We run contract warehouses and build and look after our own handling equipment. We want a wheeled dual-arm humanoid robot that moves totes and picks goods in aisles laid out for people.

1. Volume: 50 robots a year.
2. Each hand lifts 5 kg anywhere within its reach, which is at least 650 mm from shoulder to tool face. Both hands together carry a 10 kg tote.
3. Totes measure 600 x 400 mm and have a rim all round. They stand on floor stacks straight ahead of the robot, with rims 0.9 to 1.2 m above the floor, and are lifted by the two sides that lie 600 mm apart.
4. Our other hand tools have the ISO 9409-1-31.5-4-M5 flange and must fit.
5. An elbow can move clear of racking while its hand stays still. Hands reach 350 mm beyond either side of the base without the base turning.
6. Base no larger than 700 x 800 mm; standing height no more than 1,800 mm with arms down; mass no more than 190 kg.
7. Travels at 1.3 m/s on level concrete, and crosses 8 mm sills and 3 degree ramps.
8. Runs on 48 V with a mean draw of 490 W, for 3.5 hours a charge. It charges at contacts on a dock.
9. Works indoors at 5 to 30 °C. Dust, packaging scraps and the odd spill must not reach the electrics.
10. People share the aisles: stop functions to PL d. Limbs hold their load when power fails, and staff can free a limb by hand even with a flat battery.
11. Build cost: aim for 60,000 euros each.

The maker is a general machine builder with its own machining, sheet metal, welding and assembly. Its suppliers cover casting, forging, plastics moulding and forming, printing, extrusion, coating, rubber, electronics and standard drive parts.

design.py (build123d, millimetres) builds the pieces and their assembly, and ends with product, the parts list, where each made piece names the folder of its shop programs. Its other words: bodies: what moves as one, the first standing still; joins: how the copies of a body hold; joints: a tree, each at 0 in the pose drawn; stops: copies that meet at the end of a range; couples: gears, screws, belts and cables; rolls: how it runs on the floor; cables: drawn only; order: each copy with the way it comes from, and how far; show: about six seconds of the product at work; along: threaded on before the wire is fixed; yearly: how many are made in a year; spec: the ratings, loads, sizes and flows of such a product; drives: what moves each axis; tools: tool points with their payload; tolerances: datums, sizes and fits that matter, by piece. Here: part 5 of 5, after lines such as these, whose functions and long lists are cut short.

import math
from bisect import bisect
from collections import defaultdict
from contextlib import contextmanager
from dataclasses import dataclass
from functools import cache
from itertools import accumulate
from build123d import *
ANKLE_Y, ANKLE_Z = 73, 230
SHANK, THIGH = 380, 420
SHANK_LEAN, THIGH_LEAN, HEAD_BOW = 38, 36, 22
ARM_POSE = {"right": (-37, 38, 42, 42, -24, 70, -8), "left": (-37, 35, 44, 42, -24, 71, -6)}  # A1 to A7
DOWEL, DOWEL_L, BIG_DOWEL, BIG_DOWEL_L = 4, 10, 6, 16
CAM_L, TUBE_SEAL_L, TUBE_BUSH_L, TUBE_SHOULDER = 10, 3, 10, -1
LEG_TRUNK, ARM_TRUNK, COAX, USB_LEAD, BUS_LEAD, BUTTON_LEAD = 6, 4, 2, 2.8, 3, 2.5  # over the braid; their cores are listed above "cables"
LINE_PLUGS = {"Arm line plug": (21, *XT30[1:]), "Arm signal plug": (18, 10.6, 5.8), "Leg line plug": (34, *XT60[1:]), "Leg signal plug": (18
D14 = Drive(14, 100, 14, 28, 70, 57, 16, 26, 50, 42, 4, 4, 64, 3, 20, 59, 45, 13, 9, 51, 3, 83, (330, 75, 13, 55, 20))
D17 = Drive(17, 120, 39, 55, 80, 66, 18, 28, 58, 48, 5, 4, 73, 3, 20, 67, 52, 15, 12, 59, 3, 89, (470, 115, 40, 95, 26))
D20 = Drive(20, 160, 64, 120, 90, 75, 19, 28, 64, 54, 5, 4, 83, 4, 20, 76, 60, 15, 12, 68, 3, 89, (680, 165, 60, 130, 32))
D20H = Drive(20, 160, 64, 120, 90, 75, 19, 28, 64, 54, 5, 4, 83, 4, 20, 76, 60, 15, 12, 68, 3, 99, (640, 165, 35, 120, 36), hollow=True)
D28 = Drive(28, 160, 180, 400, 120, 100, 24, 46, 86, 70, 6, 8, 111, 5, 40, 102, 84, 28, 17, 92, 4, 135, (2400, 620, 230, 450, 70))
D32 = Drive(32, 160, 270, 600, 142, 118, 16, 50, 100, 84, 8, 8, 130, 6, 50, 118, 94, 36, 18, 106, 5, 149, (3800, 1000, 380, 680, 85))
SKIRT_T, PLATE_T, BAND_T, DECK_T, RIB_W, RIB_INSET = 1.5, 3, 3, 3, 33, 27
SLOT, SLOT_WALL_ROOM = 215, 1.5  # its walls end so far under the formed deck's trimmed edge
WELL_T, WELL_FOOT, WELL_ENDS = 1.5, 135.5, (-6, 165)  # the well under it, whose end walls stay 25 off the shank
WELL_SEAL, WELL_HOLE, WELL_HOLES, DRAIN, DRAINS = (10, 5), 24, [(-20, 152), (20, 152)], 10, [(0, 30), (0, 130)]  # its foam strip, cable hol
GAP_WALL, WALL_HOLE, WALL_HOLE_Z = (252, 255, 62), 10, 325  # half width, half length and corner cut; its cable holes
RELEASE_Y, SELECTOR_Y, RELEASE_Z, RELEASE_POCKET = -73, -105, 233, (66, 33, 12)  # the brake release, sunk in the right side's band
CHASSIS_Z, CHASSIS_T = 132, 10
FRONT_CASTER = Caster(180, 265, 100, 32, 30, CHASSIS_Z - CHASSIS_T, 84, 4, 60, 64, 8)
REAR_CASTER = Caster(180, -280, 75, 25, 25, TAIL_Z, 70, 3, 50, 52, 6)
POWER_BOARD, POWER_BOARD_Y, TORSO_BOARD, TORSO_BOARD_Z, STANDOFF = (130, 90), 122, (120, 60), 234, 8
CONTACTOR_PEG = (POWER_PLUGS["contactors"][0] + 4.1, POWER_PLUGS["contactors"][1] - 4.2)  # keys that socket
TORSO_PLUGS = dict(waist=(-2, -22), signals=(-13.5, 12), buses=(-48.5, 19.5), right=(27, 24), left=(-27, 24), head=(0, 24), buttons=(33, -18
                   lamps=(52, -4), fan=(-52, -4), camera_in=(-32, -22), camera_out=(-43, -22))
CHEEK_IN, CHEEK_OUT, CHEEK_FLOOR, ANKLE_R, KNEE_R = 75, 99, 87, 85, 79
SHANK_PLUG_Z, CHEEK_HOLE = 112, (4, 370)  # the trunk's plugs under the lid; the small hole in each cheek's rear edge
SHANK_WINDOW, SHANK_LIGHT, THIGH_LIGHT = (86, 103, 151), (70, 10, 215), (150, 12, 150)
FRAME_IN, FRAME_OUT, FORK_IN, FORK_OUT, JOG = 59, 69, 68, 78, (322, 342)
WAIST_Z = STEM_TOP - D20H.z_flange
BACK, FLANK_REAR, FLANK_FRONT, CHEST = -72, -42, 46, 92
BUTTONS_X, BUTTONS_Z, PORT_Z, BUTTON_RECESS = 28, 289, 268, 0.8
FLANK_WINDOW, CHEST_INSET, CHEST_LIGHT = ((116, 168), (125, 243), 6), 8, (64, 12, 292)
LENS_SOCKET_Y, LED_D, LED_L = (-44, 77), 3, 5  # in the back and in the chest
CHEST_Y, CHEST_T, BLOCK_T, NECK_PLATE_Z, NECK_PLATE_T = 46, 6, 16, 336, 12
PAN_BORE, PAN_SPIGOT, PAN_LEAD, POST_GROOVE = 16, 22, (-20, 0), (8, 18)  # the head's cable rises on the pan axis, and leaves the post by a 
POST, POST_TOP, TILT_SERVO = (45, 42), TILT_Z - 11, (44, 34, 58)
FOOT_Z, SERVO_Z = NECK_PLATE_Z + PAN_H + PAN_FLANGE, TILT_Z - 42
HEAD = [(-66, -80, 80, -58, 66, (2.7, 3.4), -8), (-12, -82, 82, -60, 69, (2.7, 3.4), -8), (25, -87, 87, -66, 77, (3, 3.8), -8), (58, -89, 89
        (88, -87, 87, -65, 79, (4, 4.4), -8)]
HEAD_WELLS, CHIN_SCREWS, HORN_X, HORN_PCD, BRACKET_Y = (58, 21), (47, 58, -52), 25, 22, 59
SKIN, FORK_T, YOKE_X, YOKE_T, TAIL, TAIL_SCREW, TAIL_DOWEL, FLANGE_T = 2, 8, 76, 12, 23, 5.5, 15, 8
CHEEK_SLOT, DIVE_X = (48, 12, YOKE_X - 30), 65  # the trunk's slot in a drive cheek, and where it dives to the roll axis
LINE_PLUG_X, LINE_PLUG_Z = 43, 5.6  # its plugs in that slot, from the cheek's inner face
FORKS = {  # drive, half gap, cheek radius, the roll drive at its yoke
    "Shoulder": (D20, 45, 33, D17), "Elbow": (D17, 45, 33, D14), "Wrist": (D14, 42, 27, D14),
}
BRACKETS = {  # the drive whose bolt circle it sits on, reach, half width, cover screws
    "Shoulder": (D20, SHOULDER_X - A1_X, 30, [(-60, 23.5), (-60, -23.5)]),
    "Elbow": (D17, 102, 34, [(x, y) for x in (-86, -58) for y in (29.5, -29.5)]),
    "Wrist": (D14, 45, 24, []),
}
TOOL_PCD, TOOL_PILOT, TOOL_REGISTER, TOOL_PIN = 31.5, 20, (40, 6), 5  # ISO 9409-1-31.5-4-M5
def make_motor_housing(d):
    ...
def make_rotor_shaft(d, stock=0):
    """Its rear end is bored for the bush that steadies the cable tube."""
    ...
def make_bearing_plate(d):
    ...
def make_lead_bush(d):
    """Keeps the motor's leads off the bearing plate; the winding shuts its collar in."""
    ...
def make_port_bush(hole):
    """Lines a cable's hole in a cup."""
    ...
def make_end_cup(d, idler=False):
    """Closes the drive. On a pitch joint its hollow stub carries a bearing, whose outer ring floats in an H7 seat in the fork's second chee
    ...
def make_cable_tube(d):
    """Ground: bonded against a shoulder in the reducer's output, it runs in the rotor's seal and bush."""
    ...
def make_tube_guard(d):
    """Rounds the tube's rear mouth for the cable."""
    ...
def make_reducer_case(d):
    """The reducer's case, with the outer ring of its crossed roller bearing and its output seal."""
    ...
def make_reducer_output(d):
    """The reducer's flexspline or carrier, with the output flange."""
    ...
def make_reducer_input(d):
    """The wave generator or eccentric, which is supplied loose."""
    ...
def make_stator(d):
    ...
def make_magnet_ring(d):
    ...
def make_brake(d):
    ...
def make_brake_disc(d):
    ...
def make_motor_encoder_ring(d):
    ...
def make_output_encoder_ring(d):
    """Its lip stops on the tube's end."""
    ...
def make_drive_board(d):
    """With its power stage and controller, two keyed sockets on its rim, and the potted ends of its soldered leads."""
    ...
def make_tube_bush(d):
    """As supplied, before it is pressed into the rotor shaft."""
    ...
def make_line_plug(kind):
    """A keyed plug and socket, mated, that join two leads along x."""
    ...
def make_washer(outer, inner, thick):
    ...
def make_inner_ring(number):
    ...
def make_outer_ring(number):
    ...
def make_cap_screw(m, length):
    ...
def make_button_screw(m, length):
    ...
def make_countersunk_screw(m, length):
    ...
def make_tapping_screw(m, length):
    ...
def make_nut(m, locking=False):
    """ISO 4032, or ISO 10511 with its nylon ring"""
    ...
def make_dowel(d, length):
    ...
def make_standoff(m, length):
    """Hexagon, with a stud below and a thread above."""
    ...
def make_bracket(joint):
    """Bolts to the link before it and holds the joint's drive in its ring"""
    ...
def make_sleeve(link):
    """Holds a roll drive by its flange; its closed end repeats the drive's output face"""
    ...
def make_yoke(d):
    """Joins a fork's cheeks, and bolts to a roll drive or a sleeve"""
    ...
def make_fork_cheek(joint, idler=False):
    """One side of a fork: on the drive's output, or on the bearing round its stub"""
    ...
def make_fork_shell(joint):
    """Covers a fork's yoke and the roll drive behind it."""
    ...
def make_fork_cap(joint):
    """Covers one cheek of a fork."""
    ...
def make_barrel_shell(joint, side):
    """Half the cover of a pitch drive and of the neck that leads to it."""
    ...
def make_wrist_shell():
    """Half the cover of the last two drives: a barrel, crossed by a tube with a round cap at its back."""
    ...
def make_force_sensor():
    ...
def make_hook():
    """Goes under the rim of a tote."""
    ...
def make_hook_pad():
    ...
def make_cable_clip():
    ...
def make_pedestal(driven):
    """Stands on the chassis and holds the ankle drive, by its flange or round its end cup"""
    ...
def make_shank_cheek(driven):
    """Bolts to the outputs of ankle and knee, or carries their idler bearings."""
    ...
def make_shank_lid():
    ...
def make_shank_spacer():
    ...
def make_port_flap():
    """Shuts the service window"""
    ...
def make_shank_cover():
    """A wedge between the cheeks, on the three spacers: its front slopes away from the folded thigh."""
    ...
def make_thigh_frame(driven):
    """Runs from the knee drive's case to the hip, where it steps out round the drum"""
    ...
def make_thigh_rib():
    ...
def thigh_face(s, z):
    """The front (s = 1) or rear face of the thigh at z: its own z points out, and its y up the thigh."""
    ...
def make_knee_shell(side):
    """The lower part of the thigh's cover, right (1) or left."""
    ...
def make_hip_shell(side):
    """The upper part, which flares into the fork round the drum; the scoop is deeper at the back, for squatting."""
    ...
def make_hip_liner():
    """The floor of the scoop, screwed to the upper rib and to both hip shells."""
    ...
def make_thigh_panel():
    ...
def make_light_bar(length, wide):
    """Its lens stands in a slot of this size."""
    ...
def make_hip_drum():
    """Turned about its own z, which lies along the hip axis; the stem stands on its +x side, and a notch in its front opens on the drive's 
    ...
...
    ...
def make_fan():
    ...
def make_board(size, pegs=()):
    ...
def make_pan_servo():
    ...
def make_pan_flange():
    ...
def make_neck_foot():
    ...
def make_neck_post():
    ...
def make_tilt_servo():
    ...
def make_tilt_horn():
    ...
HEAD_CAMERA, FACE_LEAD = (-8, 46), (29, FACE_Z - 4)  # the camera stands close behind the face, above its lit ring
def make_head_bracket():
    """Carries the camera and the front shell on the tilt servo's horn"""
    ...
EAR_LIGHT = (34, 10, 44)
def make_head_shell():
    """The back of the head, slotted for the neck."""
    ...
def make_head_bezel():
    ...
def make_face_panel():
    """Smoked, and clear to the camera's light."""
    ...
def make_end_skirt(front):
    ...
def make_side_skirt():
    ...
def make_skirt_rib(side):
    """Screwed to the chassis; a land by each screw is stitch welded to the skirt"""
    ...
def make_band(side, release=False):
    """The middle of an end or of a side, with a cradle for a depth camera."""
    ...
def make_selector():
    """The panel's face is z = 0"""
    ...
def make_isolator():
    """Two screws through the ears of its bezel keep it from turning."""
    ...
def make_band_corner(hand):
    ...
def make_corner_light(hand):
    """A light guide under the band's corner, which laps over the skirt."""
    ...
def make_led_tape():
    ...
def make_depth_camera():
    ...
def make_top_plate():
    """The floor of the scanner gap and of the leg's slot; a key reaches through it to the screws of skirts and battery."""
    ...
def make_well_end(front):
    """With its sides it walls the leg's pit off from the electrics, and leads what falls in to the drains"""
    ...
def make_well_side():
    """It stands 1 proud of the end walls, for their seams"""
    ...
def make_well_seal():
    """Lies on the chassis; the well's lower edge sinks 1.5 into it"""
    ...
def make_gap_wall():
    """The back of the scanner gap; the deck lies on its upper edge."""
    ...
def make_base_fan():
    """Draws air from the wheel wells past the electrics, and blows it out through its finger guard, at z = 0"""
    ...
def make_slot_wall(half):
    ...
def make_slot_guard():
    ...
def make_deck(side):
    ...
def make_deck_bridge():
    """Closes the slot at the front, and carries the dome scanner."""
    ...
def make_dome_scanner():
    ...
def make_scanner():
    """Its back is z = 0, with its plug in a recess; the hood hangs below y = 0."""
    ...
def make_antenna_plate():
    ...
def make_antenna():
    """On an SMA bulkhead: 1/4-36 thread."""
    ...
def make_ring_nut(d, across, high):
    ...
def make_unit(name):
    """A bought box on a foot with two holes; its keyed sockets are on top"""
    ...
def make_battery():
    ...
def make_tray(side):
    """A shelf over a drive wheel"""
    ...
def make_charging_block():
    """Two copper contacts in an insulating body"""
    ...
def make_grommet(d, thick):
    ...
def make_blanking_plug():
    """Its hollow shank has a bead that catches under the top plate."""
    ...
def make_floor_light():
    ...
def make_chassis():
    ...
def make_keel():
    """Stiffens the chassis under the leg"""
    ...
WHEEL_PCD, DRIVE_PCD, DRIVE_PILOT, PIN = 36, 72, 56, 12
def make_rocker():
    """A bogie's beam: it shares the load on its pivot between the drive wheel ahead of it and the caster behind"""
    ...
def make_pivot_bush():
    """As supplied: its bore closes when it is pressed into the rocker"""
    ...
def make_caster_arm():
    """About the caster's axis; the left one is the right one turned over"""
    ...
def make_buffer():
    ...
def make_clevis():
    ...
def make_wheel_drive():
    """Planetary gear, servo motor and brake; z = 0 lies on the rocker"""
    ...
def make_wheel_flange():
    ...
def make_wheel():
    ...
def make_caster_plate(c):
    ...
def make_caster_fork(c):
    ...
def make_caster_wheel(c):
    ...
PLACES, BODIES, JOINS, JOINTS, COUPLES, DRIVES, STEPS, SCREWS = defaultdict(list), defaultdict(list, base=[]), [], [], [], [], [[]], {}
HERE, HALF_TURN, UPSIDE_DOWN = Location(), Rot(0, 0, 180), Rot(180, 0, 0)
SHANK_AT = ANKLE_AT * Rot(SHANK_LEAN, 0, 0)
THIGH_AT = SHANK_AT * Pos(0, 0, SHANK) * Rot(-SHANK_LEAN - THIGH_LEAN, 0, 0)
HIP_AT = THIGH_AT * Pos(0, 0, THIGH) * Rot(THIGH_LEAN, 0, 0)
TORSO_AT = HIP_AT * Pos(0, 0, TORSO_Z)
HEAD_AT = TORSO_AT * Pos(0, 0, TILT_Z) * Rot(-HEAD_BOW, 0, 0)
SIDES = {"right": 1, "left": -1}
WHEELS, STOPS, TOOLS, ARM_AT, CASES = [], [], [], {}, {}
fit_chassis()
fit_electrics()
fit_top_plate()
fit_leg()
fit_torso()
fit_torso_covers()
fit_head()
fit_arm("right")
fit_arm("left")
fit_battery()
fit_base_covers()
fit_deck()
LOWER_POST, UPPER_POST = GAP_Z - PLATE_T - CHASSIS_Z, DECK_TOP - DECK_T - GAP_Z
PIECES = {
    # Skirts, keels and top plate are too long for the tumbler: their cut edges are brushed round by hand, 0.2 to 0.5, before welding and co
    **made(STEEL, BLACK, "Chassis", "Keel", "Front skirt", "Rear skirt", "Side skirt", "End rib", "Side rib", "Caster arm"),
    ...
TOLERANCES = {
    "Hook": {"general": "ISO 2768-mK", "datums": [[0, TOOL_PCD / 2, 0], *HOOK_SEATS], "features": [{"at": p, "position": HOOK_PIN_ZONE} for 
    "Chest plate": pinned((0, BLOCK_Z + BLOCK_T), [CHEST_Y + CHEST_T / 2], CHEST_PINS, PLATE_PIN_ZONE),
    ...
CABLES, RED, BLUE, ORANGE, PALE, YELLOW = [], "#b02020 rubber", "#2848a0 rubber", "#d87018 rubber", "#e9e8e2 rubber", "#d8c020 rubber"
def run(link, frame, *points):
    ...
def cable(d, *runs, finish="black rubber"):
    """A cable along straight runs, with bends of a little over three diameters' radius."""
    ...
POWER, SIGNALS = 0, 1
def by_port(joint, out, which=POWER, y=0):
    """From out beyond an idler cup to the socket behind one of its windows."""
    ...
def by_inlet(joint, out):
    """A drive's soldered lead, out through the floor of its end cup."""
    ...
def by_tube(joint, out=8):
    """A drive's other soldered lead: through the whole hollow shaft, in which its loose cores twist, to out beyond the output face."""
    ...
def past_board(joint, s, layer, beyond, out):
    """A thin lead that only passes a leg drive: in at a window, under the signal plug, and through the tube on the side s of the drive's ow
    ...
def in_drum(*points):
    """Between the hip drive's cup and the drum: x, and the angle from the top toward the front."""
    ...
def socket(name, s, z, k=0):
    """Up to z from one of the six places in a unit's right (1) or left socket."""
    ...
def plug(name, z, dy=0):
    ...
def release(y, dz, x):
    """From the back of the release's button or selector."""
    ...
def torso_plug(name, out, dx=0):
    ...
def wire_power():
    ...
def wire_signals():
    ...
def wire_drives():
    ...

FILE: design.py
def wire_leg():
    lid, fork, (left, right) = CHEEK_FLOOR + 3.5, FORK_OUT + 4, WELL_HOLES
    shank, torso = lambda *points: run("shank", SHANK_AT, *points), lambda *points: run("torso", TORSO_AT, *points)
    thigh = lambda y, dx=0: run("thigh", THIGH_AT, *((x + dx, y, z) for x, z in ((-28, 100), (-28, 130), (30, 245), (30, 272), (66, 305), (76, 338), (fork, 358))))

    def to_well(start, hole, dx, dz, y):
        x, z = hole[0] + dx, hole[1] + dz
        return run("base", HERE, *start, (x, WELL_ENDS[1] + 24, z), (x, y, z))

    down = lambda s, z, dx=0: [(s * (110 + dx), 120, z), (s * (110 + dx), 194, 186)]
    cable(5, to_well([*plug("leg", 225), (124, 198, 196)], right, 0, -5, ANKLE_Y - 24), by_port("ankle", 18), finish=ORANGE)
    for d, dx, dz, y, start, finish in ((3.6, -5.5, 0, -5, [*socket("Fuse block 24 V", 1, 200, 5), (110, 204, 180)], RED),
                                        (2.5, 5.5, 0, -1.5, [*socket("Safety controller", -1, 250, 2), *down(1, 250)], YELLOW),
                                        (2.5, -2, 5, 1.5, [*release(SELECTOR_Y, -5, 262), (116, -84, 250), *down(1, 250, 3)], PALE),
                                        (2.5, 2, 5, 5, [*socket("Computer", 1, 248, 2), *down(-1, 248)], BLUE)):
        cable(d, to_well(start, right, dx, dz, ANKLE_Y + 24 - y), by_port("ankle", 16, SIGNALS, y), finish=finish)
    length, wide, high = LINE_PLUGS["Leg line plug"]
    for joint, s in (("ankle", -1), ("knee", 1)):
        plug_end = [(CHEEK_FLOOR + high / 2, wide / 2, SHANK_PLUG_Z + s * (length / 2 + out)) for out in (12, 0)]
        cable(LEG_TRUNK, by_tube(joint, lid - CHEEK_IN), shank((lid, 0, SHANK_PLUG_Z + s * 56), *plug_end), finish=ORANGE)
    cable(LEG_TRUNK, by_port("knee", 14)[::-1], thigh(0), by_tube("hip", fork - FORK_IN)[::-1], finish=ORANGE)
    slack = in_drum((-54, 126), (-54, 144), (-44, 160), (-30, 156), (-25, 138), *((-25, angle) for angle in range(116, 20, -22)), (-30, 3))
    cable(LEG_TRUNK, by_port("hip", 10)[::-1], slack, by_inlet("waist", 14)[::-1], finish=ORANGE)
    cable(LEG_TRUNK, by_tube("waist", TORSO_BOARD_Z + TORSO_PLUGS["waist"][1] - WAIST_Z), torso_plug("waist", 0)[:1], finish=ORANGE)
    for d, s, layer, start, end, finish in ((COAX, 1, 1.6, [*socket("Vision computer", 1, 234, 6), (-126, 176, 234), (-112, 196, 196)], "camera_in", BLUE),
                                            (USB_LEAD, 1, -1.6, [*socket("Vision computer", 1, 240), (-130, 180, 240), (-116, 200, 190)], None, BLUE),
                                            (BUS_LEAD, -1, 1.6, [*socket("Computer", 1, 252, 3), *down(-1, 252, 4)], "buses", BLUE),
                                            (BUTTON_LEAD, -1, -1.6, [*socket("Safety controller", -1, 250, 5), *down(1, 250, 6)], "loops", YELLOW)):
        round_plugs = shank(*((lid + layer, s * y, z) for y, z in ((4.7, 52), (20, 84), (20, SHANK - 84), (4.7, SHANK - 52))))
        x, y = -4.7 * s, layer - 1
        if end:
            u, z = TORSO_PLUGS[end][0], TORSO_BOARD_Z + TORSO_PLUGS[end][1]
            last = torso((x, y, z), (u, 14, z)) + torso_plug(end, 0)[:1]
        else:
            last = torso((x, y, 226), (-20, -30, 242), (-20, -57, 242), (-BUTTONS_X, -57, 258), (-BUTTONS_X, BACK + 7, PORT_Z - 3.4))
        cable(d, to_well(start, left, 2 * s, layer, ANKLE_Y + 26), past_board("ankle", s, layer, 16, lid - CHEEK_IN), round_plugs,
              past_board("knee", s, layer, 7, lid - CHEEK_IN)[::-1], thigh(4.7 * s, layer), past_board("hip", s, layer, 7, fork - FORK_IN)[::-1],
              in_drum((-52 + 3 * s + layer, 52), (-42 + 3 * s + layer, 28), (-32 + layer, 6 * s)),
              run("hip", HIP_AT, (layer - 27, 5.4 * s, 68), (layer - 27, 5.4 * s, 81.5), (x, y, 81.5)), last, finish=finish)
    light, (length, wide, high) = SHANK_LIGHT[2] - SHANK_LIGHT[0] / 2, LINE_PLUGS["Leg signal plug"]
    cable(2, shank((lid, -wide / 2, SHANK_PLUG_Z + length / 2), (lid + 2, -6, light - 20), (CHEEK_OUT - 4.5, -3, light + 2)))
    cable(2, run("base", CASES["ankle"][1], (D32.anchor, 4, D32.z_floor + 3), (6, 4, D32.z_floor + 3)),
          shank((-lid, 0, 0), (5 - CHEEK_OUT, 0, light - 20), (4.5 - CHEEK_OUT, 0, light)))
    cable(2, by_port("knee", 8, SIGNALS, 4)[::-1], run("thigh", THIGH_AT, (-20, 20, 92)),
          run("thigh", THIGH_AT * thigh_face(1, THIGH_LIGHT[2]).location, (0, -58, -16), (0, -58, -5)))


def wire_torso():
    on = lambda *points, link="torso": run(link, TORSO_AT, *points)
    cable(5, torso_plug("head", 33.4), on((0, 3, 300)),  # from here to the post it twists on the pan axis
          on((0, 3, 364), (0, -24.5, 384), (5, -25, 412), (6, -25.5, 434), (-6, -27, 466), (-6, -38, 492), (-6, -TILT_SERVO[1] / 2, 496), link="neck"))
    cable(3, torso_plug("head", 36.4, -6), on((*PAN_LEAD, 300), (*PAN_LEAD, NECK_PLATE_Z)))
    cable(2, torso_plug("fan", 12), on((-30, 24, 290), (0, 62, 290), (FAN[0] - 20, 58, FAN[1] + 8)))
    cable(2, torso_plug("fan", 16, 3), on((-10, 10, CHEST_LIGHT[2]), (-10, CHEST - 5, CHEST_LIGHT[2])))
    for s, front in ((1, 0), (1, 1), (-1, 0), (-1, 1)):
        x, y, z = lens_socket(s, front)
        cable(1.5, torso_plug("lamps" if s > 0 else "fan", 18 + 4 * front, 4 * s), on((s * 60, 18.4 - 4 * front, z), (x, 18.4 - 4 * front, z), (x, y, z)))
    loop = [(-14, -20, 216), (-18, -59, 216), (-18, -59, 168), (-2, -59, 146), (12, -59, 168), (12, -59, 224), (12, -20, 224)]
    for dx, x, deep, via, finish in ((0, BUTTONS_X, 24, [], YELLOW), (-4, -BUTTONS_X, 22.8, loop, PALE)):
        cable(3, torso_plug("buttons", 30, dx), on(*via, (x, -20, BUTTONS_Z), (x, BACK + deep, BUTTONS_Z)), finish=finish)
    cable(3, run("neck", TORSO_AT, (-6, 0, SERVO_Z + TILT_SERVO[2]), (-6, 0, SERVO_Z + TILT_SERVO[2] + 16)),
          run("head", HEAD_AT, (-48, 24, HEAD_CAMERA[1] - 8), (-48, 42, HEAD_CAMERA[1]), (-48, BRACKET_Y, HEAD_CAMERA[1])))
    top = lambda x: run("neck", TORSO_AT, (x, 4, SERVO_Z + TILT_SERVO[2]), (x, 4, SERVO_Z + TILT_SERVO[2] + 12))
    for s in (1, -1):
        cable(2, top(s * 12), run("head", HEAD_AT, (s * 14, -27, 26), (s * 44, -27, 14), (s * 72, EAR_LIGHT[2], 2), (s * (HEAD[3][2] - 5.5), EAR_LIGHT[2], 2)))
    cable(2, top(4), run("head", HEAD_AT, (20, -26, 30), (40, -22, 20), (36, 62, 8), (FACE_LEAD[0], 74, FACE_LEAD[1]), (FACE_LEAD[0], HEAD[-1][0], FACE_LEAD[1])))


def wire_arm(side):
    at, axis = ARM_AT[side], lambda k: f"{side} A{k}"
    link, trunk = lambda k: CASES[axis(k)][2], lambda *runs: cable(ARM_TRUNK, *runs, finish=ORANGE)
    trunk(torso_plug(side, 22), by_inlet(axis(1), 24)[::-1])
    for k, joint in ((2, "Shoulder"), (4, "Elbow"), (6, "Wrist")):
        (d, gap, *_), (*_, fork, fork_link) = FORKS[joint], CASES[axis(k)]
        fork, (length, _, high) = fork * Pos(0, 0, -gap), LINE_PLUGS["Arm line plug"]
        on_fork, y, z = lambda *points: run(fork_link, fork, *points), (CHEEK_SLOT[1] - high) / 2, gap + LINE_PLUG_Z
        trunk(by_tube(axis(k), FORK_T + 2.2), on_fork((21, 1.5, gap + FORK_T + 2.2), (LINE_PLUG_X - length / 2, y, z + 3)))
        dive = on_fork((LINE_PLUG_X + length / 2, y, z), (DIVE_X, 1, z), (DIVE_X, 0, 0))
        trunk(dive, by_tube(axis(k + 1))[1::-1] if k < 6 else on_fork((YOKE_X + YOKE_T + 12, 0, 0)) + by_inlet(axis(5), 10)[::-1])
        if k < 6:
            face = -BRACKETS[joint][1]
            start = by_tube(axis(1), 20) if k == 2 else by_inlet(axis(3), 1) + run(link(4), at[3], (face - 8, 0, -4), (face + FLANGE_T + 8, 0, -4))
            trunk(start, by_port(axis(k), 12))
    trunk(by_port(axis(6), 5)[::-1], run(link(6), at[6], (38, 0, gap + d.z_port + 2)), by_inlet(axis(7), 9)[::-1])
    cable(3, by_tube(axis(7), 6))


wire_power()
wire_signals()
wire_drives()
wire_leg()
wire_torso()
wire_arm("right")
wire_arm("left")


# ================================================================ its work
OPEN, GRIP = (-36, 12, 12, 72, 1, 87, -24), (-32, 19, 11, 74, -4, 87, -21)  # A1 to A7: the hooks level, 30 outside and 30 inside a 600 tote's sides


def both_arms(angles):
    return {f"{side} A{k}": (angle - drawn) * (s if k % 2 else 1) for side, s in SIDES.items() for k, (angle, drawn) in enumerate(zip(angles, ARM_POSE[side]), 1)}


def stance(y, z):
    """The leg's angles that put the hip at (y, z), with the torso upright."""
    span = math.hypot(y - ANKLE_Y, z - ANKLE_Z)
    corner = lambda a, b, opposite: math.degrees(math.acos((a * a + b * b - opposite * opposite) / (2 * a * b)))
    ankle = round(corner(SHANK, span, THIGH) - math.degrees(math.atan2(y - ANKLE_Y, z - ANKLE_Z)) - SHANK_LEAN)
    knee = round(corner(SHANK, THIGH, span) - 180 + SHANK_LEAN + THIGH_LEAN)
    return {"ankle": ankle, "knee": knee, "hip": -ankle - knee}


SHOW = [
    {"move": {"roll": 250, "tilt": -10, **stance(220, 850), **both_arms(OPEN)}, "seconds": 1.1},  # drives up and leans over a tote
    {"move": both_arms(GRIP), "seconds": 0.5},  # hooks it by its sides
    {"move": stance(220, 930), "seconds": 0.6},  # lifts it off its stack
    {"move": {"roll": 0, "waist": 90, "pan": 30, "tilt": 20, **stance(60, 1000)}, "seconds": 1.2},  # backs away and turns
    {"move": {"pan": 0, "tilt": -10, **stance(120, 720)}, "seconds": 1.7},  # sets it down
    {"move": both_arms(OPEN), "seconds": 0.5},
    {"move": dict.fromkeys(["ankle", "knee", "hip", "waist", "tilt", *both_arms(OPEN)], 0), "seconds": 1.1},
]


def placed(name, piece):
    return [place * piece for place in PLACES[name]]


if __name__ == "__main__":
    assembly = Compound(children=[
        *placed("Chassis", make_chassis()),  # Chassis
        *placed("Keel", make_keel()),  # Keel
        *placed("Caster plate", make_caster_plate(FRONT_CASTER)),  # Caster plate
        *placed("Caster fork", make_caster_fork(FRONT_CASTER)),  # Caster fork
        *placed("Caster wheel", make_caster_wheel(FRONT_CASTER)),  # Caster wheel
        *placed("Rocker", make_rocker()),  # Rocker
        *placed("Pivot bush", make_pivot_bush()),  # Pivot bush
        *placed("Wheel drive", make_wheel_drive()),  # Wheel drive
        *placed("Wheel flange", make_wheel_flange()),  # Wheel flange
        *placed("Wheel", make_wheel()),  # Wheel
        *placed("Clevis", make_clevis()),  # Clevis
        *placed("Pivot pin", make_dowel(PIN, 45)),  # Pivot pin
        *placed("Caster arm", make_caster_arm()),  # Caster arm
        *placed("Rear caster plate", make_caster_plate(REAR_CASTER)),  # Rear caster plate
        *placed("Rear caster fork", make_caster_fork(REAR_CASTER)),  # Rear caster fork
        *placed("Rear caster wheel", make_caster_wheel(REAR_CASTER)),  # Rear caster wheel
        *placed("Bump stop", make_buffer()),  # Bump stop
        *placed("Grommet 22", make_grommet(22, CHASSIS_T)),  # Grommet 22
        *placed("Charging block", make_charging_block()),  # Charging block
        *placed("Floor light", make_floor_light()),  # Floor light
        *placed("Right tray", make_tray(1)),  # Right tray
        *placed("Wheel controller", make_unit("Wheel controller")),  # Wheel controller
        *placed("Lock nut M4", make_nut(4, locking=True)),  # Lock nut M4
        *placed("Safety controller", make_unit("Safety controller")),  # Safety controller
        *placed("Brake relay", make_unit("Brake relay")),  # Brake relay
        *placed("Release battery", make_unit("Release battery")),  # Release battery
        *placed("Left tray", make_tray(-1)),  # Left tray
        *placed("Computer", make_unit("Computer")),  # Computer
        *placed("Vision computer", make_unit("Vision computer")),  # Vision computer
        *placed("Converter 24 V", make_unit("Converter 24 V")),  # Converter 24 V
        *placed("Converter 12 V", make_unit("Converter 12 V")),  # Converter 12 V
        *placed("Contactor A", make_unit("Contactor A")),  # Contactor A
        *placed("Contactor B", make_unit("Contactor B")),  # Contactor B
        *placed("Main fuse", make_unit("Main fuse")),  # Main fuse
        *placed("Braking resistor", make_unit("Braking resistor")),  # Braking resistor
        *placed("Fuse block 24 V", make_unit("Fuse block 24 V")),  # Fuse block 24 V
        *placed("Fuse block 12 V", make_unit("Fuse block 12 V")),  # Fuse block 12 V
        *placed("Standoff M3x8", make_standoff(3, STANDOFF)),  # Standoff M3x8
        *placed("Power board", make_board(POWER_BOARD, [CONTACTOR_PEG])),  # Power board
        *placed("Lower post", make_standoff(6, LOWER_POST)),  # Lower post
        *placed("Top plate", make_top_plate()),  # Top plate
        *placed("Slot wall", make_slot_wall(GAP_WALL[1] - 2)),  # Slot wall
        *placed("Gap wall", make_gap_wall()),  # Gap wall
        *placed("Front wall", make_slot_wall(SLOT / 2)),  # Front wall
        *placed("Well rear", make_well_end(front=False)),  # Well rear
        *placed("Well front", make_well_end(front=True)),  # Well front
        *placed("Well side", make_well_side()),  # Well side
        *placed("Well seal", make_well_seal()),  # Well seal
        *placed("Grommet 24", make_grommet(WELL_HOLE, WELL_T)),  # Grommet 24
        *placed("Scanner", make_scanner()),  # Scanner
        *placed("Base fan", make_base_fan()),  # Base fan
        *placed("Grommet 10", make_grommet(WALL_HOLE, SKIRT_T)),  # Grommet 10
        *placed("Grommet 14", make_grommet(14, PLATE_T)),  # Grommet 14
        *placed("Isolator", make_isolator()),  # Isolator
        *placed("Blanking plug", make_blanking_plug()),  # Blanking plug
        *placed("Ring nut M30", make_ring_nut(30, 38, 4)),  # Ring nut M30
        *placed("Slot guard", make_slot_guard()),  # Slot guard
        *placed("Upper post", make_standoff(6, UPPER_POST)),  # Upper post
        *placed("Motor housing 32", make_motor_housing(D32)),  # Motor housing 32
        *placed("Bearing 6805 outer ring", make_outer_ring(6805)),  # Bearing 6805 outer ring
        *placed("Bearing 6805 inner ring", make_inner_ring(6805)),  # Bearing 6805 inner ring
        *placed("Stator 32", make_stator(D32)),  # Stator 32
        *placed("Rotor shaft 32", make_rotor_shaft(D32)),  # Rotor shaft 32
        *placed("Magnet ring 32", make_magnet_ring(D32)),  # Magnet ring 32
        *placed("Shaft seal 25", make_washer(D32.seal[0] + 0.08, D32.journal, D32.seal[1])),  # Shaft seal 25
        *placed("Wave spring 6805", make_washer(36.8, 30, 0.5)),  # Wave spring 6805
        *placed("Bearing plate 32", make_bearing_plate(D32)),  # Bearing plate 32
        *placed("Lead bush 8x9", make_lead_bush(D32)),  # Lead bush 8x9
        *placed("Reducer case 32", make_reducer_case(D32)),  # Reducer case 32
        *placed("Reducer output 32", make_reducer_output(D32)),  # Reducer output 32
        *placed("Reducer input 32", make_reducer_input(D32)),  # Reducer input 32
        *placed("Cable tube 32", make_cable_tube(D32)),  # Cable tube 32
        *placed("Tube seal 18", make_washer(D32.hub + 0.08, D32.tube, TUBE_SEAL_L)),  # Tube seal 18
        *placed("Tube bush 18", make_tube_bush(D32)),  # Tube bush 18
        *placed("Tube guard 18", make_tube_guard(D32)),  # Tube guard 18
        *placed("Dowel 4x10", make_dowel(DOWEL, DOWEL_L)),  # Dowel 4x10
        *placed("Brake 32", make_brake(D32)),  # Brake 32
        *placed("Brake disc 32", make_brake_disc(D32)),  # Brake disc 32
        *placed("Motor encoder ring 32", make_motor_encoder_ring(D32)),  # Motor encoder ring 32
        *placed("Output encoder ring 32", make_output_encoder_ring(D32)),  # Output encoder ring 32
        *placed("Drive board 32", make_drive_board(D32)),  # Drive board 32
        *placed("Idler cup 32", make_end_cup(D32, idler=True)),  # Idler cup 32
        *placed("Port bush 19", make_port_bush(19)),  # Port bush 19
        *placed("Port bush 20", make_port_bush(20)),  # Port bush 20
        *placed("Thigh drive frame", make_thigh_frame(driven=True)),  # Thigh drive frame
        *placed("Thigh rib", make_thigh_rib()),  # Thigh rib
        *placed("Hip liner", make_hip_liner()),  # Hip liner
        *placed("Hip drum", make_hip_drum()),  # Hip drum
        *placed("Hip cover", make_hip_cover()),  # Hip cover
        *placed("Motor housing 28", make_motor_housing(D28)),  # Motor housing 28
        *placed("Stator 28", make_stator(D28)),  # Stator 28
        *placed("Rotor shaft 28", make_rotor_shaft(D28)),  # Rotor shaft 28
        *placed("Magnet ring 28", make_magnet_ring(D28)),  # Magnet ring 28
        *placed("Bearing plate 28", make_bearing_plate(D28)),  # Bearing plate 28
        *placed("Reducer case 28", make_reducer_case(D28)),  # Reducer case 28
        *placed("Reducer output 28", make_reducer_output(D28)),  # Reducer output 28
        *placed("Reducer input 28", make_reducer_input(D28)),  # Reducer input 28
        *placed("Cable tube 28", make_cable_tube(D28)),  # Cable tube 28
        *placed("Brake 28", make_brake(D28)),  # Brake 28
        *placed("Brake disc 28", make_brake_disc(D28)),  # Brake disc 28
        *placed("Motor encoder ring 28", make_motor_encoder_ring(D28)),  # Motor encoder ring 28
        *placed("Output encoder ring 28", make_output_encoder_ring(D28)),  # Output encoder ring 28
        *placed("Drive board 28", make_drive_board(D28)),  # Drive board 28
        *placed("Idler cup 28", make_end_cup(D28, idler=True)),  # Idler cup 28
        *placed("Thigh idler frame", make_thigh_frame(driven=False)),  # Thigh idler frame
        *placed("Right knee shell", make_knee_shell(1)),  # Right knee shell
        *placed("Right hip shell", make_hip_shell(1)),  # Right hip shell
        *placed("Cable clip", make_cable_clip()),  # Cable clip
        *placed("Left knee shell", make_knee_shell(-1)),  # Left knee shell
        *placed("Left hip shell", make_hip_shell(-1)),  # Left hip shell
        *placed("Thigh panel", make_thigh_panel()),  # Thigh panel
        *placed("Thigh light", make_light_bar(*THIGH_LIGHT[:2])),  # Thigh light
        *placed("Shank drive cheek", make_shank_cheek(driven=True)),  # Shank drive cheek
        *placed("Leg line plug", make_line_plug("Leg line plug")),  # Leg line plug
        *placed("Leg signal plug", make_line_plug("Leg signal plug")),  # Leg signal plug
        *placed("Shank cover", make_shank_cover()),  # Shank cover
        *placed("Port flap", make_port_flap()),  # Port flap
        *placed("Shank spacer", make_shank_spacer()),  # Shank spacer
        *placed("Drive pedestal", make_pedestal(driven=True)),  # Drive pedestal
        *placed("Idler pedestal", make_pedestal(driven=False)),  # Idler pedestal
        *placed("Shank idler cheek", make_shank_cheek(driven=False)),  # Shank idler cheek
        *placed("Shank lid", make_shank_lid()),  # Shank lid
        *placed("Shank light", make_light_bar(*SHANK_LIGHT[:2])),  # Shank light
        *placed("Dowel 6x16", make_dowel(BIG_DOWEL, BIG_DOWEL_L)),  # Dowel 6x16
        *placed("Waist stem", make_waist_stem()),  # Waist stem
        *placed("Bearing 9008 outer ring", make_outer_ring(9008)),  # Bearing 9008 outer ring
        *placed("Bearing 9008 inner ring", make_inner_ring(9008)),  # Bearing 9008 inner ring
        *placed("Motor housing 20H", make_motor_housing(D20H)),  # Motor housing 20H
        *placed("Stator 20H", make_stator(D20H)),  # Stator 20H
        *placed("Rotor shaft 20H", make_rotor_shaft(D20H)),  # Rotor shaft 20H
        *placed("Magnet ring 20H", make_magnet_ring(D20H)),  # Magnet ring 20H
        *placed("Bearing plate 20H", make_bearing_plate(D20H)),  # Bearing plate 20H
        *placed("Reducer case 20H", make_reducer_case(D20H)),  # Reducer case 20H
        *placed("Reducer output 20H", make_reducer_output(D20H)),  # Reducer output 20H
        *placed("Reducer input 20H", make_reducer_input(D20H)),  # Reducer input 20H
        *placed("Cable tube 20H", make_cable_tube(D20H)),  # Cable tube 20H
        *placed("Brake 20H", make_brake(D20H)),  # Brake 20H
        *placed("Brake disc 20H", make_brake_disc(D20H)),  # Brake disc 20H
        *placed("Motor encoder ring 20H", make_motor_encoder_ring(D20H)),  # Motor encoder ring 20H
        *placed("Output encoder ring 20H", make_output_encoder_ring(D20H)),  # Output encoder ring 20H
        *placed("Drive board 20H", make_drive_board(D20H)),  # Drive board 20H
        *placed("End cup 20H", make_end_cup(D20H)),  # End cup 20H
        *placed("Lead bush 6x9", make_lead_bush(D20H)),  # Lead bush 6x9
        *placed("Port bush 16", make_port_bush(16)),  # Port bush 16
        *placed("Motor housing 20", make_motor_housing(D20)),  # Motor housing 20
        *placed("Bearing 6803 outer ring", make_outer_ring(6803)),  # Bearing 6803 outer ring
        *placed("Bearing 6803 inner ring", make_inner_ring(6803)),  # Bearing 6803 inner ring
        *placed("Stator 20", make_stator(D20)),  # Stator 20
        *placed("Rotor shaft 20", make_rotor_shaft(D20)),  # Rotor shaft 20
        *placed("Magnet ring 20", make_magnet_ring(D20)),  # Magnet ring 20
        *placed("Shaft seal 17", make_washer(D14.seal[0] + 0.08, D14.journal, D14.seal[1])),  # Shaft seal 17
        *placed("Wave spring 6803", make_washer(25.8, 21, 0.5)),  # Wave spring 6803
        *placed("Bearing plate 20", make_bearing_plate(D20)),  # Bearing plate 20
        *placed("Lead bush 6x7", make_lead_bush(D20)),  # Lead bush 6x7
        *placed("Reducer case 20", make_reducer_case(D20)),  # Reducer case 20
        *placed("Reducer output 20", make_reducer_output(D20)),  # Reducer output 20
        *placed("Reducer input 20", make_reducer_input(D20)),  # Reducer input 20
        *placed("Cable tube 20", make_cable_tube(D20)),  # Cable tube 20
        *placed("Tube seal 12", make_washer(D20.hub + 0.08, D20.tube, TUBE_SEAL_L)),  # Tube seal 12
        *placed("Tube bush 12", make_tube_bush(D20)),  # Tube bush 12
        *placed("Tube guard 12", make_tube_guard(D20)),  # Tube guard 12
        *placed("Brake 20", make_brake(D20)),  # Brake 20
        *placed("Brake disc 20", make_brake_disc(D20)),  # Brake disc 20
        *placed("Motor encoder ring 20", make_motor_encoder_ring(D20)),  # Motor encoder ring 20
        *placed("Output encoder ring 20", make_output_encoder_ring(D20)),  # Output encoder ring 20
        *placed("Drive board 20", make_drive_board(D20)),  # Drive board 20
        *placed("End cup 20", make_end_cup(D20)),  # End cup 20
        *placed("Port bush 11", make_port_bush(11)),  # Port bush 11
        *placed("Waist housing", make_waist_housing()),  # Waist housing
        *placed("Waist ring", make_waist_ring()),  # Waist ring
        *placed("Waist block", make_waist_block()),  # Waist block
        *placed("Chest plate", make_chest_plate()),  # Chest plate
        *placed("Shoulder block", make_shoulder_block()),  # Shoulder block
        *placed("Neck plate", make_neck_plate()),  # Neck plate
        *placed("Pan servo", make_pan_servo()),  # Pan servo

        *placed("Pan flange", make_pan_flange()),  # Pan flange
        *placed("Torso board", make_board(TORSO_BOARD)),  # Torso board
        *placed("Nut M3", make_nut(3)),  # Nut M3
        *placed("Fan", make_fan()),  # Fan
        *placed("Neck foot", make_neck_foot()),  # Neck foot
        *placed("Neck post", make_neck_post()),  # Neck post
        *placed("Chest shell", make_torso_shell(1)),  # Chest shell
        *placed("Right chest lens", make_flank_light(1, front=True)),  # Right chest lens
        *placed("Flank LED", make_dowel(LED_D, LED_L)),  # Flank LED
        *placed("Left chest lens", make_flank_light(-1, front=True)),  # Left chest lens
        *placed("Back shell", make_torso_shell(-1)),  # Back shell
        *placed("Right back lens", make_flank_light(1, front=False)),  # Right back lens
        *placed("Left back lens", make_flank_light(-1, front=False)),  # Left back lens
        *placed("Right flank", make_torso_flank(1)),  # Right flank
        *placed("Shoulder ring", make_shoulder_ring()),  # Shoulder ring
        *placed("Left flank", make_torso_flank(-1)),  # Left flank
        *placed("Torso yoke", make_torso_yoke()),  # Torso yoke
        *placed("Stop legend", make_stop_legend()),  # Stop legend
        *placed("Stop button", make_panel_button(22, 28, 15, 24)),  # Stop button
        *placed("Ring nut M22", make_ring_nut(22, 30, 4)),  # Ring nut M22
        *placed("Power button", make_panel_button(19, 22, 2, 22)),  # Power button
        *placed("Ring nut M19", make_ring_nut(19, 27, 4)),  # Ring nut M19
        *placed("Service port", make_service_port()),  # Service port
        *placed("Chest light", make_light_bar(*CHEST_LIGHT[:2])),  # Chest light
        *placed("Collar", make_collar()),  # Collar
        *placed("Tilt servo", make_tilt_servo()),  # Tilt servo
        *placed("Tilt horn", make_tilt_horn()),  # Tilt horn
        *placed("Head bracket", make_head_bracket()),  # Head bracket
        *placed("Depth camera", make_depth_camera()),  # Depth camera
        *placed("Head bezel", make_head_bezel()),  # Head bezel
        *placed("Face panel", make_face_panel()),  # Face panel
        *placed("Face light", make_washer(64, 52, 1)),  # Face light
        *placed("Head shell", make_head_shell()),  # Head shell
        *placed("Ear light", make_light_bar(*EAR_LIGHT[:2])),  # Ear light
        *placed("Shoulder bracket", make_bracket("Shoulder")),  # Shoulder bracket
        *placed("Idler cup 20", make_end_cup(D20, idler=True)),  # Idler cup 20
        *placed("Port bush 13", make_port_bush(13)),  # Port bush 13
        *placed("Inner shoulder shell", make_barrel_shell("Shoulder", 1)),  # Inner shoulder shell
        *placed("Outer shoulder shell", make_barrel_shell("Shoulder", -1)),  # Outer shoulder shell
        *placed("Upper arm sleeve", make_sleeve("Upper arm")),  # Upper arm sleeve
        *placed("Motor housing 17", make_motor_housing(D17)),  # Motor housing 17
        *placed("Stator 17", make_stator(D17)),  # Stator 17
        *placed("Magnet ring 17", make_magnet_ring(D17)),  # Magnet ring 17
        *placed("Bearing plate 17", make_bearing_plate(D17)),  # Bearing plate 17
        *placed("Reducer case 17", make_reducer_case(D17)),  # Reducer case 17
        *placed("Reducer output 17", make_reducer_output(D17)),  # Reducer output 17
        *placed("Reducer input 17", make_reducer_input(D17)),  # Reducer input 17
        *placed("Brake 17", make_brake(D17)),  # Brake 17
        *placed("Brake disc 17", make_brake_disc(D17)),  # Brake disc 17
        *placed("Drive board 17", make_drive_board(D17)),  # Drive board 17
        *placed("End cup 17", make_end_cup(D17)),  # End cup 17
        *placed("Yoke 17", make_yoke(D17)),  # Yoke 17
        *placed("Shoulder fork shell", make_fork_shell("Shoulder")),  # Shoulder fork shell
        *placed("Shoulder drive cheek", make_fork_cheek("Shoulder")),  # Shoulder drive cheek
        *placed("Arm line plug", make_line_plug("Arm line plug")),  # Arm line plug
        *placed("Arm signal plug", make_line_plug("Arm signal plug")),  # Arm signal plug
        *placed("Shoulder idler cheek", make_fork_cheek("Shoulder", idler=True)),  # Shoulder idler cheek
        *placed("Bearing 6804 outer ring", make_outer_ring(6804)),  # Bearing 6804 outer ring
        *placed("Bearing 6804 inner ring", make_inner_ring(6804)),  # Bearing 6804 inner ring
        *placed("Shoulder fork cap", make_fork_cap("Shoulder")),  # Shoulder fork cap
        *placed("Elbow bracket", make_bracket("Elbow")),  # Elbow bracket
        *placed("Idler cup 17", make_end_cup(D17, idler=True)),  # Idler cup 17
        *placed("Inner elbow shell", make_barrel_shell("Elbow", 1)),  # Inner elbow shell
        *placed("Outer elbow shell", make_barrel_shell("Elbow", -1)),  # Outer elbow shell
        *placed("Forearm sleeve", make_sleeve("Forearm")),  # Forearm sleeve
        *placed("Motor housing 14", make_motor_housing(D14)),  # Motor housing 14
        *placed("Stator 14", make_stator(D14)),  # Stator 14
        *placed("Rotor shaft 14", make_rotor_shaft(D14)),  # Rotor shaft 14
        *placed("Magnet ring 14", make_magnet_ring(D14)),  # Magnet ring 14
        *placed("Bearing plate 14", make_bearing_plate(D14)),  # Bearing plate 14
        *placed("Reducer case 14", make_reducer_case(D14)),  # Reducer case 14
        *placed("Reducer output 14", make_reducer_output(D14)),  # Reducer output 14
        *placed("Reducer input 14", make_reducer_input(D14)),  # Reducer input 14
        *placed("Cable tube 14", make_cable_tube(D14)),  # Cable tube 14
        *placed("Brake 14", make_brake(D14)),  # Brake 14
        *placed("Brake disc 14", make_brake_disc(D14)),  # Brake disc 14
        *placed("Motor encoder ring 14", make_motor_encoder_ring(D14)),  # Motor encoder ring 14
        *placed("Output encoder ring 14", make_output_encoder_ring(D14)),  # Output encoder ring 14
        *placed("Drive board 14", make_drive_board(D14)),  # Drive board 14
        *placed("End cup 14", make_end_cup(D14)),  # End cup 14
        *placed("Yoke 14", make_yoke(D14)),  # Yoke 14
        *placed("Elbow fork shell", make_fork_shell("Elbow")),  # Elbow fork shell
        *placed("Elbow drive cheek", make_fork_cheek("Elbow")),  # Elbow drive cheek
        *placed("Elbow idler cheek", make_fork_cheek("Elbow", idler=True)),  # Elbow idler cheek
        *placed("Elbow fork cap", make_fork_cap("Elbow")),  # Elbow fork cap
        *placed("Wrist fork shell", make_fork_shell("Wrist")),  # Wrist fork shell
        *placed("Wrist sleeve", make_sleeve("Wrist")),  # Wrist sleeve
        *placed("Wrist bracket", make_bracket("Wrist")),  # Wrist bracket
        *placed("Idler cup 14", make_end_cup(D14, idler=True)),  # Idler cup 14
        *placed("Wrist shell", make_wrist_shell()),  # Wrist shell
        *placed("Wrist drive cheek", make_fork_cheek("Wrist")),  # Wrist drive cheek
        *placed("Wrist idler cheek", make_fork_cheek("Wrist", idler=True)),  # Wrist idler cheek
        *placed("Wrist fork cap", make_fork_cap("Wrist")),  # Wrist fork cap
        *placed("Force sensor", make_force_sensor()),  # Force sensor
        *placed("Hook", make_hook()),  # Hook
        *placed("Dowel 5x10", make_dowel(TOOL_PIN, DOWEL_L)),  # Dowel 5x10
        *placed("Hook pad", make_hook_pad()),  # Hook pad
        *placed("Battery", make_battery()),  # Battery
        *placed("End band", make_band(side=False)),  # End band
        *placed("Side band", make_band(side=True)),  # Side band
        *placed("Release band", make_band(side=True, release=True)),  # Release band
        *placed("Release button", make_panel_button(19, 22, 2, 22)),  # Release button
        *placed("Release selector", make_selector()),  # Release selector
        *placed("Front skirt", make_end_skirt(front=True)),  # Front skirt
        *placed("End rib", make_skirt_rib(side=False)),  # End rib
        *placed("Rear skirt", make_end_skirt(front=False)),  # Rear skirt
        *placed("Side skirt", make_side_skirt()),  # Side skirt
        *placed("Side rib", make_skirt_rib(side=True)),  # Side rib
        *placed("Right band corner", make_band_corner(1)),  # Right band corner
        *placed("Right corner light", make_corner_light(1)),  # Right corner light
        *placed("LED tape", make_led_tape()),  # LED tape
        *placed("Left band corner", make_band_corner(-1)),  # Left band corner
        *placed("Left corner light", make_corner_light(-1)),  # Left corner light
        *placed("Right deck", make_deck(1)),  # Right deck
        *placed("Antenna plate", make_antenna_plate()),  # Antenna plate
        *placed("Antenna", make_antenna()),  # Antenna
        *placed("Antenna nut", make_ring_nut(6.35, 11, 2.5)),  # Antenna nut
        *placed("Left deck", make_deck(-1)),  # Left deck
        *placed("Deck bridge", make_deck_bridge()),  # Deck bridge
        *placed("Dome scanner", make_dome_scanner()),  # Dome scanner
        *placed("Button screw M3x10", make_button_screw(3, 10)),  # Button screw M3x10
        *placed("Button screw M3x16", make_button_screw(3, 16)),  # Button screw M3x16
        *placed("Button screw M3x6", make_button_screw(3, 6)),  # Button screw M3x6
        *placed("Button screw M3x8", make_button_screw(3, 8)),  # Button screw M3x8
        *placed("Button screw M4x10", make_button_screw(4, 10)),  # Button screw M4x10
        *placed("Button screw M4x16", make_button_screw(4, 16)),  # Button screw M4x16
        *placed("Button screw M5x16", make_button_screw(5, 16)),  # Button screw M5x16
        *placed("Button screw M6x12", make_button_screw(6, 12)),  # Button screw M6x12
        *placed("Button screw M6x16", make_button_screw(6, 16)),  # Button screw M6x16
        *placed("Cap screw M2.5x20", make_cap_screw(2.5, 20)),  # Cap screw M2.5x20
        *placed("Cap screw M2.5x25", make_cap_screw(2.5, 25)),  # Cap screw M2.5x25
        *placed("Cap screw M3x10", make_cap_screw(3, 10)),  # Cap screw M3x10
        *placed("Cap screw M3x12", make_cap_screw(3, 12)),  # Cap screw M3x12
        *placed("Cap screw M3x16", make_cap_screw(3, 16)),  # Cap screw M3x16
        *placed("Cap screw M3x20", make_cap_screw(3, 20)),  # Cap screw M3x20
        *placed("Cap screw M3x30", make_cap_screw(3, 30)),  # Cap screw M3x30
        *placed("Cap screw M3x35", make_cap_screw(3, 35)),  # Cap screw M3x35
        *placed("Cap screw M3x40", make_cap_screw(3, 40)),  # Cap screw M3x40
        *placed("Cap screw M3x45", make_cap_screw(3, 45)),  # Cap screw M3x45
        *placed("Cap screw M3x6", make_cap_screw(3, 6)),  # Cap screw M3x6
        *placed("Cap screw M3x8", make_cap_screw(3, 8)),  # Cap screw M3x8
        *placed("Cap screw M4x12", make_cap_screw(4, 12)),  # Cap screw M4x12
        *placed("Cap screw M4x16", make_cap_screw(4, 16)),  # Cap screw M4x16
        *placed("Cap screw M4x20", make_cap_screw(4, 20)),  # Cap screw M4x20
        *placed("Cap screw M4x35", make_cap_screw(4, 35)),  # Cap screw M4x35
        *placed("Cap screw M4x50", make_cap_screw(4, 50)),  # Cap screw M4x50
        *placed("Cap screw M5x12", make_cap_screw(5, 12)),  # Cap screw M5x12
        *placed("Cap screw M5x16", make_cap_screw(5, 16)),  # Cap screw M5x16
        *placed("Cap screw M5x20", make_cap_screw(5, 20)),  # Cap screw M5x20
        *placed("Cap screw M5x30", make_cap_screw(5, 30)),  # Cap screw M5x30
        *placed("Cap screw M5x40", make_cap_screw(5, 40)),  # Cap screw M5x40
        *placed("Cap screw M5x50", make_cap_screw(5, 50)),  # Cap screw M5x50
        *placed("Cap screw M6x12", make_cap_screw(6, 12)),  # Cap screw M6x12
        *placed("Cap screw M6x20", make_cap_screw(6, 20)),  # Cap screw M6x20
        *placed("Cap screw M6x25", make_cap_screw(6, 25)),  # Cap screw M6x25
        *placed("Cap screw M6x30", make_cap_screw(6, 30)),  # Cap screw M6x30
        *placed("Cap screw M6x50", make_cap_screw(6, 50)),  # Cap screw M6x50
        *placed("Cap screw M8x12", make_cap_screw(8, 12)),  # Cap screw M8x12
        *placed("Cap screw M8x20", make_cap_screw(8, 20)),  # Cap screw M8x20
        *placed("Cap screw M8x25", make_cap_screw(8, 25)),  # Cap screw M8x25
        *placed("Countersunk screw M3x10", make_countersunk_screw(3, 10)),  # Countersunk screw M3x10
        *placed("Countersunk screw M3x8", make_countersunk_screw(3, 8)),  # Countersunk screw M3x8
        *placed("Countersunk screw M4x12", make_countersunk_screw(4, 12)),  # Countersunk screw M4x12
        *placed("Countersunk screw M6x20", make_countersunk_screw(6, 20)),  # Countersunk screw M6x20
        *placed("Tapping screw 2.9x9.5", make_tapping_screw(2.9, 9.5)),  # Tapping screw 2.9x9.5
    ])

product = {
    "name": "Wheeled dual-arm humanoid robot",
    "yearly": 50,
    "pieces": PIECES,  # steel screws are class 10.9 or better, and go in with medium thread locker
    "bodies": dict(BODIES),
    "joins": JOINS,
    "tolerances": TOLERANCES,
    # The controller keeps the links off each other, and the centre of mass from 0 to 100 ahead of the wheels' axle while it drives (70 behind to 150 ahead at rest);
    #   it tips at 235 ahead and 110 behind. For a sill it draws the hip back until the centre of mass is over the axle.
    # Each rocker shares its load 64 to 36 between drive wheel and rear caster, so the wheels never push the base off its casters.
    "joints": sorted(JOINTS, key=lambda joint: joint["name"].endswith("rotor")),
    "couples": COUPLES,
    "stops": STOPS,
    "drives": DRIVES,  # rated: the reducer's limit for average torque; peak: for repeated peaks
    "tools": TOOLS,
    "rolls": {"along": [0, 1, 0], "wheels": WHEELS},
    # Rails: the battery gives 48 V through the main fuse (60 A) and the isolator to the power board; the charging block feeds its switched port at 15 A.
    #   The power button works the battery's on-off input (white lead, by way of the safety controller's terminals), which switches every rail.
    #   48 V drives, through contactors A and B in series: the trunk (20 A fuse) and the wheel controller (20 A fuse).
    #     The torso board fuses each arm (7.5 A) and the pan and tilt servos (2 A, for 55 W).
    #   24 V 12.5 A from its converter, which stays on at a stop; it gives 101 W. The brakes open one limb after another, and are then held by PWM. Through its fuse block:
    #     5 A, the trunk: 18 brakes 27 W, the logic of 18 boards 27 W, force sensors 4 W, fan and lights 11 W. The torso board fuses each arm (3 A), and fan and lamps (1 A).
    #     2 A, the safety controller with scanners, contactors and brake relay: 24 W.  2 A, through the brake relay, the wheel brakes: 4 W.
    #     1 A, the wheel controller's logic: 4 W.  1 A, the release battery's charger.
    #   12 V 25 A from its converter, 161 W, through its fuse block: the computer (10 A), the vision computer with cameras and lidar (10 A), corner and floor lights (2 A each),
    #     and the base's two fans (1 A, red leads), which run whenever the computers do.
    #   With the converters' loss that is 291 W, and with a mean of 200 W for the motors about 490 W: nine tenths of the battery last 3.5 hours.
    # The orange trunk runs from board to board: ankle, knee, hip, waist, torso board, then A1 to A7. It is loose ETFE cores and twisted pairs in a braid.
    #   Leg, 6 across: 48 V 2 x AWG 14 (2.4 each), 24 V 4 x AWG 22 (1.3), the arms' release 2 x AWG 24 (1.15), CAN FD, two STO channels and four release cores 8 x AWG 28 (0.7).
    #   Arms, 4 across: 48 V 2 x AWG 20 (1.5), 24 V and release 3 x AWG 24, CAN FD and STO 4 x AWG 28.
    #   48 V passes XT60 plugs in the leg and XT30 plugs in the arms; all else passes a 3 A signal plug beside them, the leg's 24 V on two contacts each way.
    #   The ankle's plugs gather it from the power board (orange), the 24 V fuse block (red), the safety controller (yellow), the computer (blue) and the selector (white).
    #   The leads through a hollow shaft or an end cup are soldered to their board. They end at the sockets in an idler cup, the line plugs under a cap or lid, or the torso board.
    #   At each such place the bundle parts to a power plug and a signal plug, and is drawn to the first
    #   Each joint's ring board drives its motor (orange lead, with the thermistor), its brake (blue lead) and a light or the force sensor, and reads both encoder rings.
    # Beside the trunk, four leads run unbroken from the base to the torso, and get their upper plugs once threaded: from the vision computer the head camera's coax and
    #   the service port's USB 2.0 lead, from the computer the arms' two buses (all blue), and from the safety controller six cores (yellow) of the stop and power buttons.
    #   The black neck cable holds the coax, the tilt servo's 48 V and bus, and the lights' 24 V; they part at the tilt servo, and are drawn from there
    # CAN FD: four buses, each one twisted pair in a line, with 120 ohm at the computer's port and at its last node: wheel controller and safety controller;
    #   leg, waist, pan servo and tilt servo; the right arm as far as its force sensor; the left arm likewise.
    # Wheel motors, their brakes and encoders: one orange cable each to the wheel controller, whose chopper feeds the braking resistor (white).
    # Stop buttons (yellow cables) and scanners go to the safety controller. It has the drives stop, and after one second at most its two outputs drop STO of trunk and
    #   wheel controller, both contactors and both contacts of the brake relay. The wheel brakes lose their 24 V there; a joint's board cuts its brake's output without STO.
    # Brake release: it has a battery of its own, so it works with a stop pressed, the isolator off or the main battery flat. The held button opens the stop loops,
    #   and feeds the selector: off, wheels, ankle, knee, hip, waist, right arm, left arm. Each position has its own core, which reaches its brakes' coils through a diode,
    #   past STO and the brake relay, and shorts those motors' windings, so that a freed limb sinks slowly and can be moved by hand.
    # Base cameras, lidar and antennas: vision computer.
    # Ties hold the cables at each socket and along the links; they aren't drawn
    "cables": CABLES,
    "order": STEPS[0],
    "show": SHOW,
    "spec": {"grams": 165000, "size": [None, None, 1440], "volts": 48, "watts": 490, "run_hours": 3.5},
}
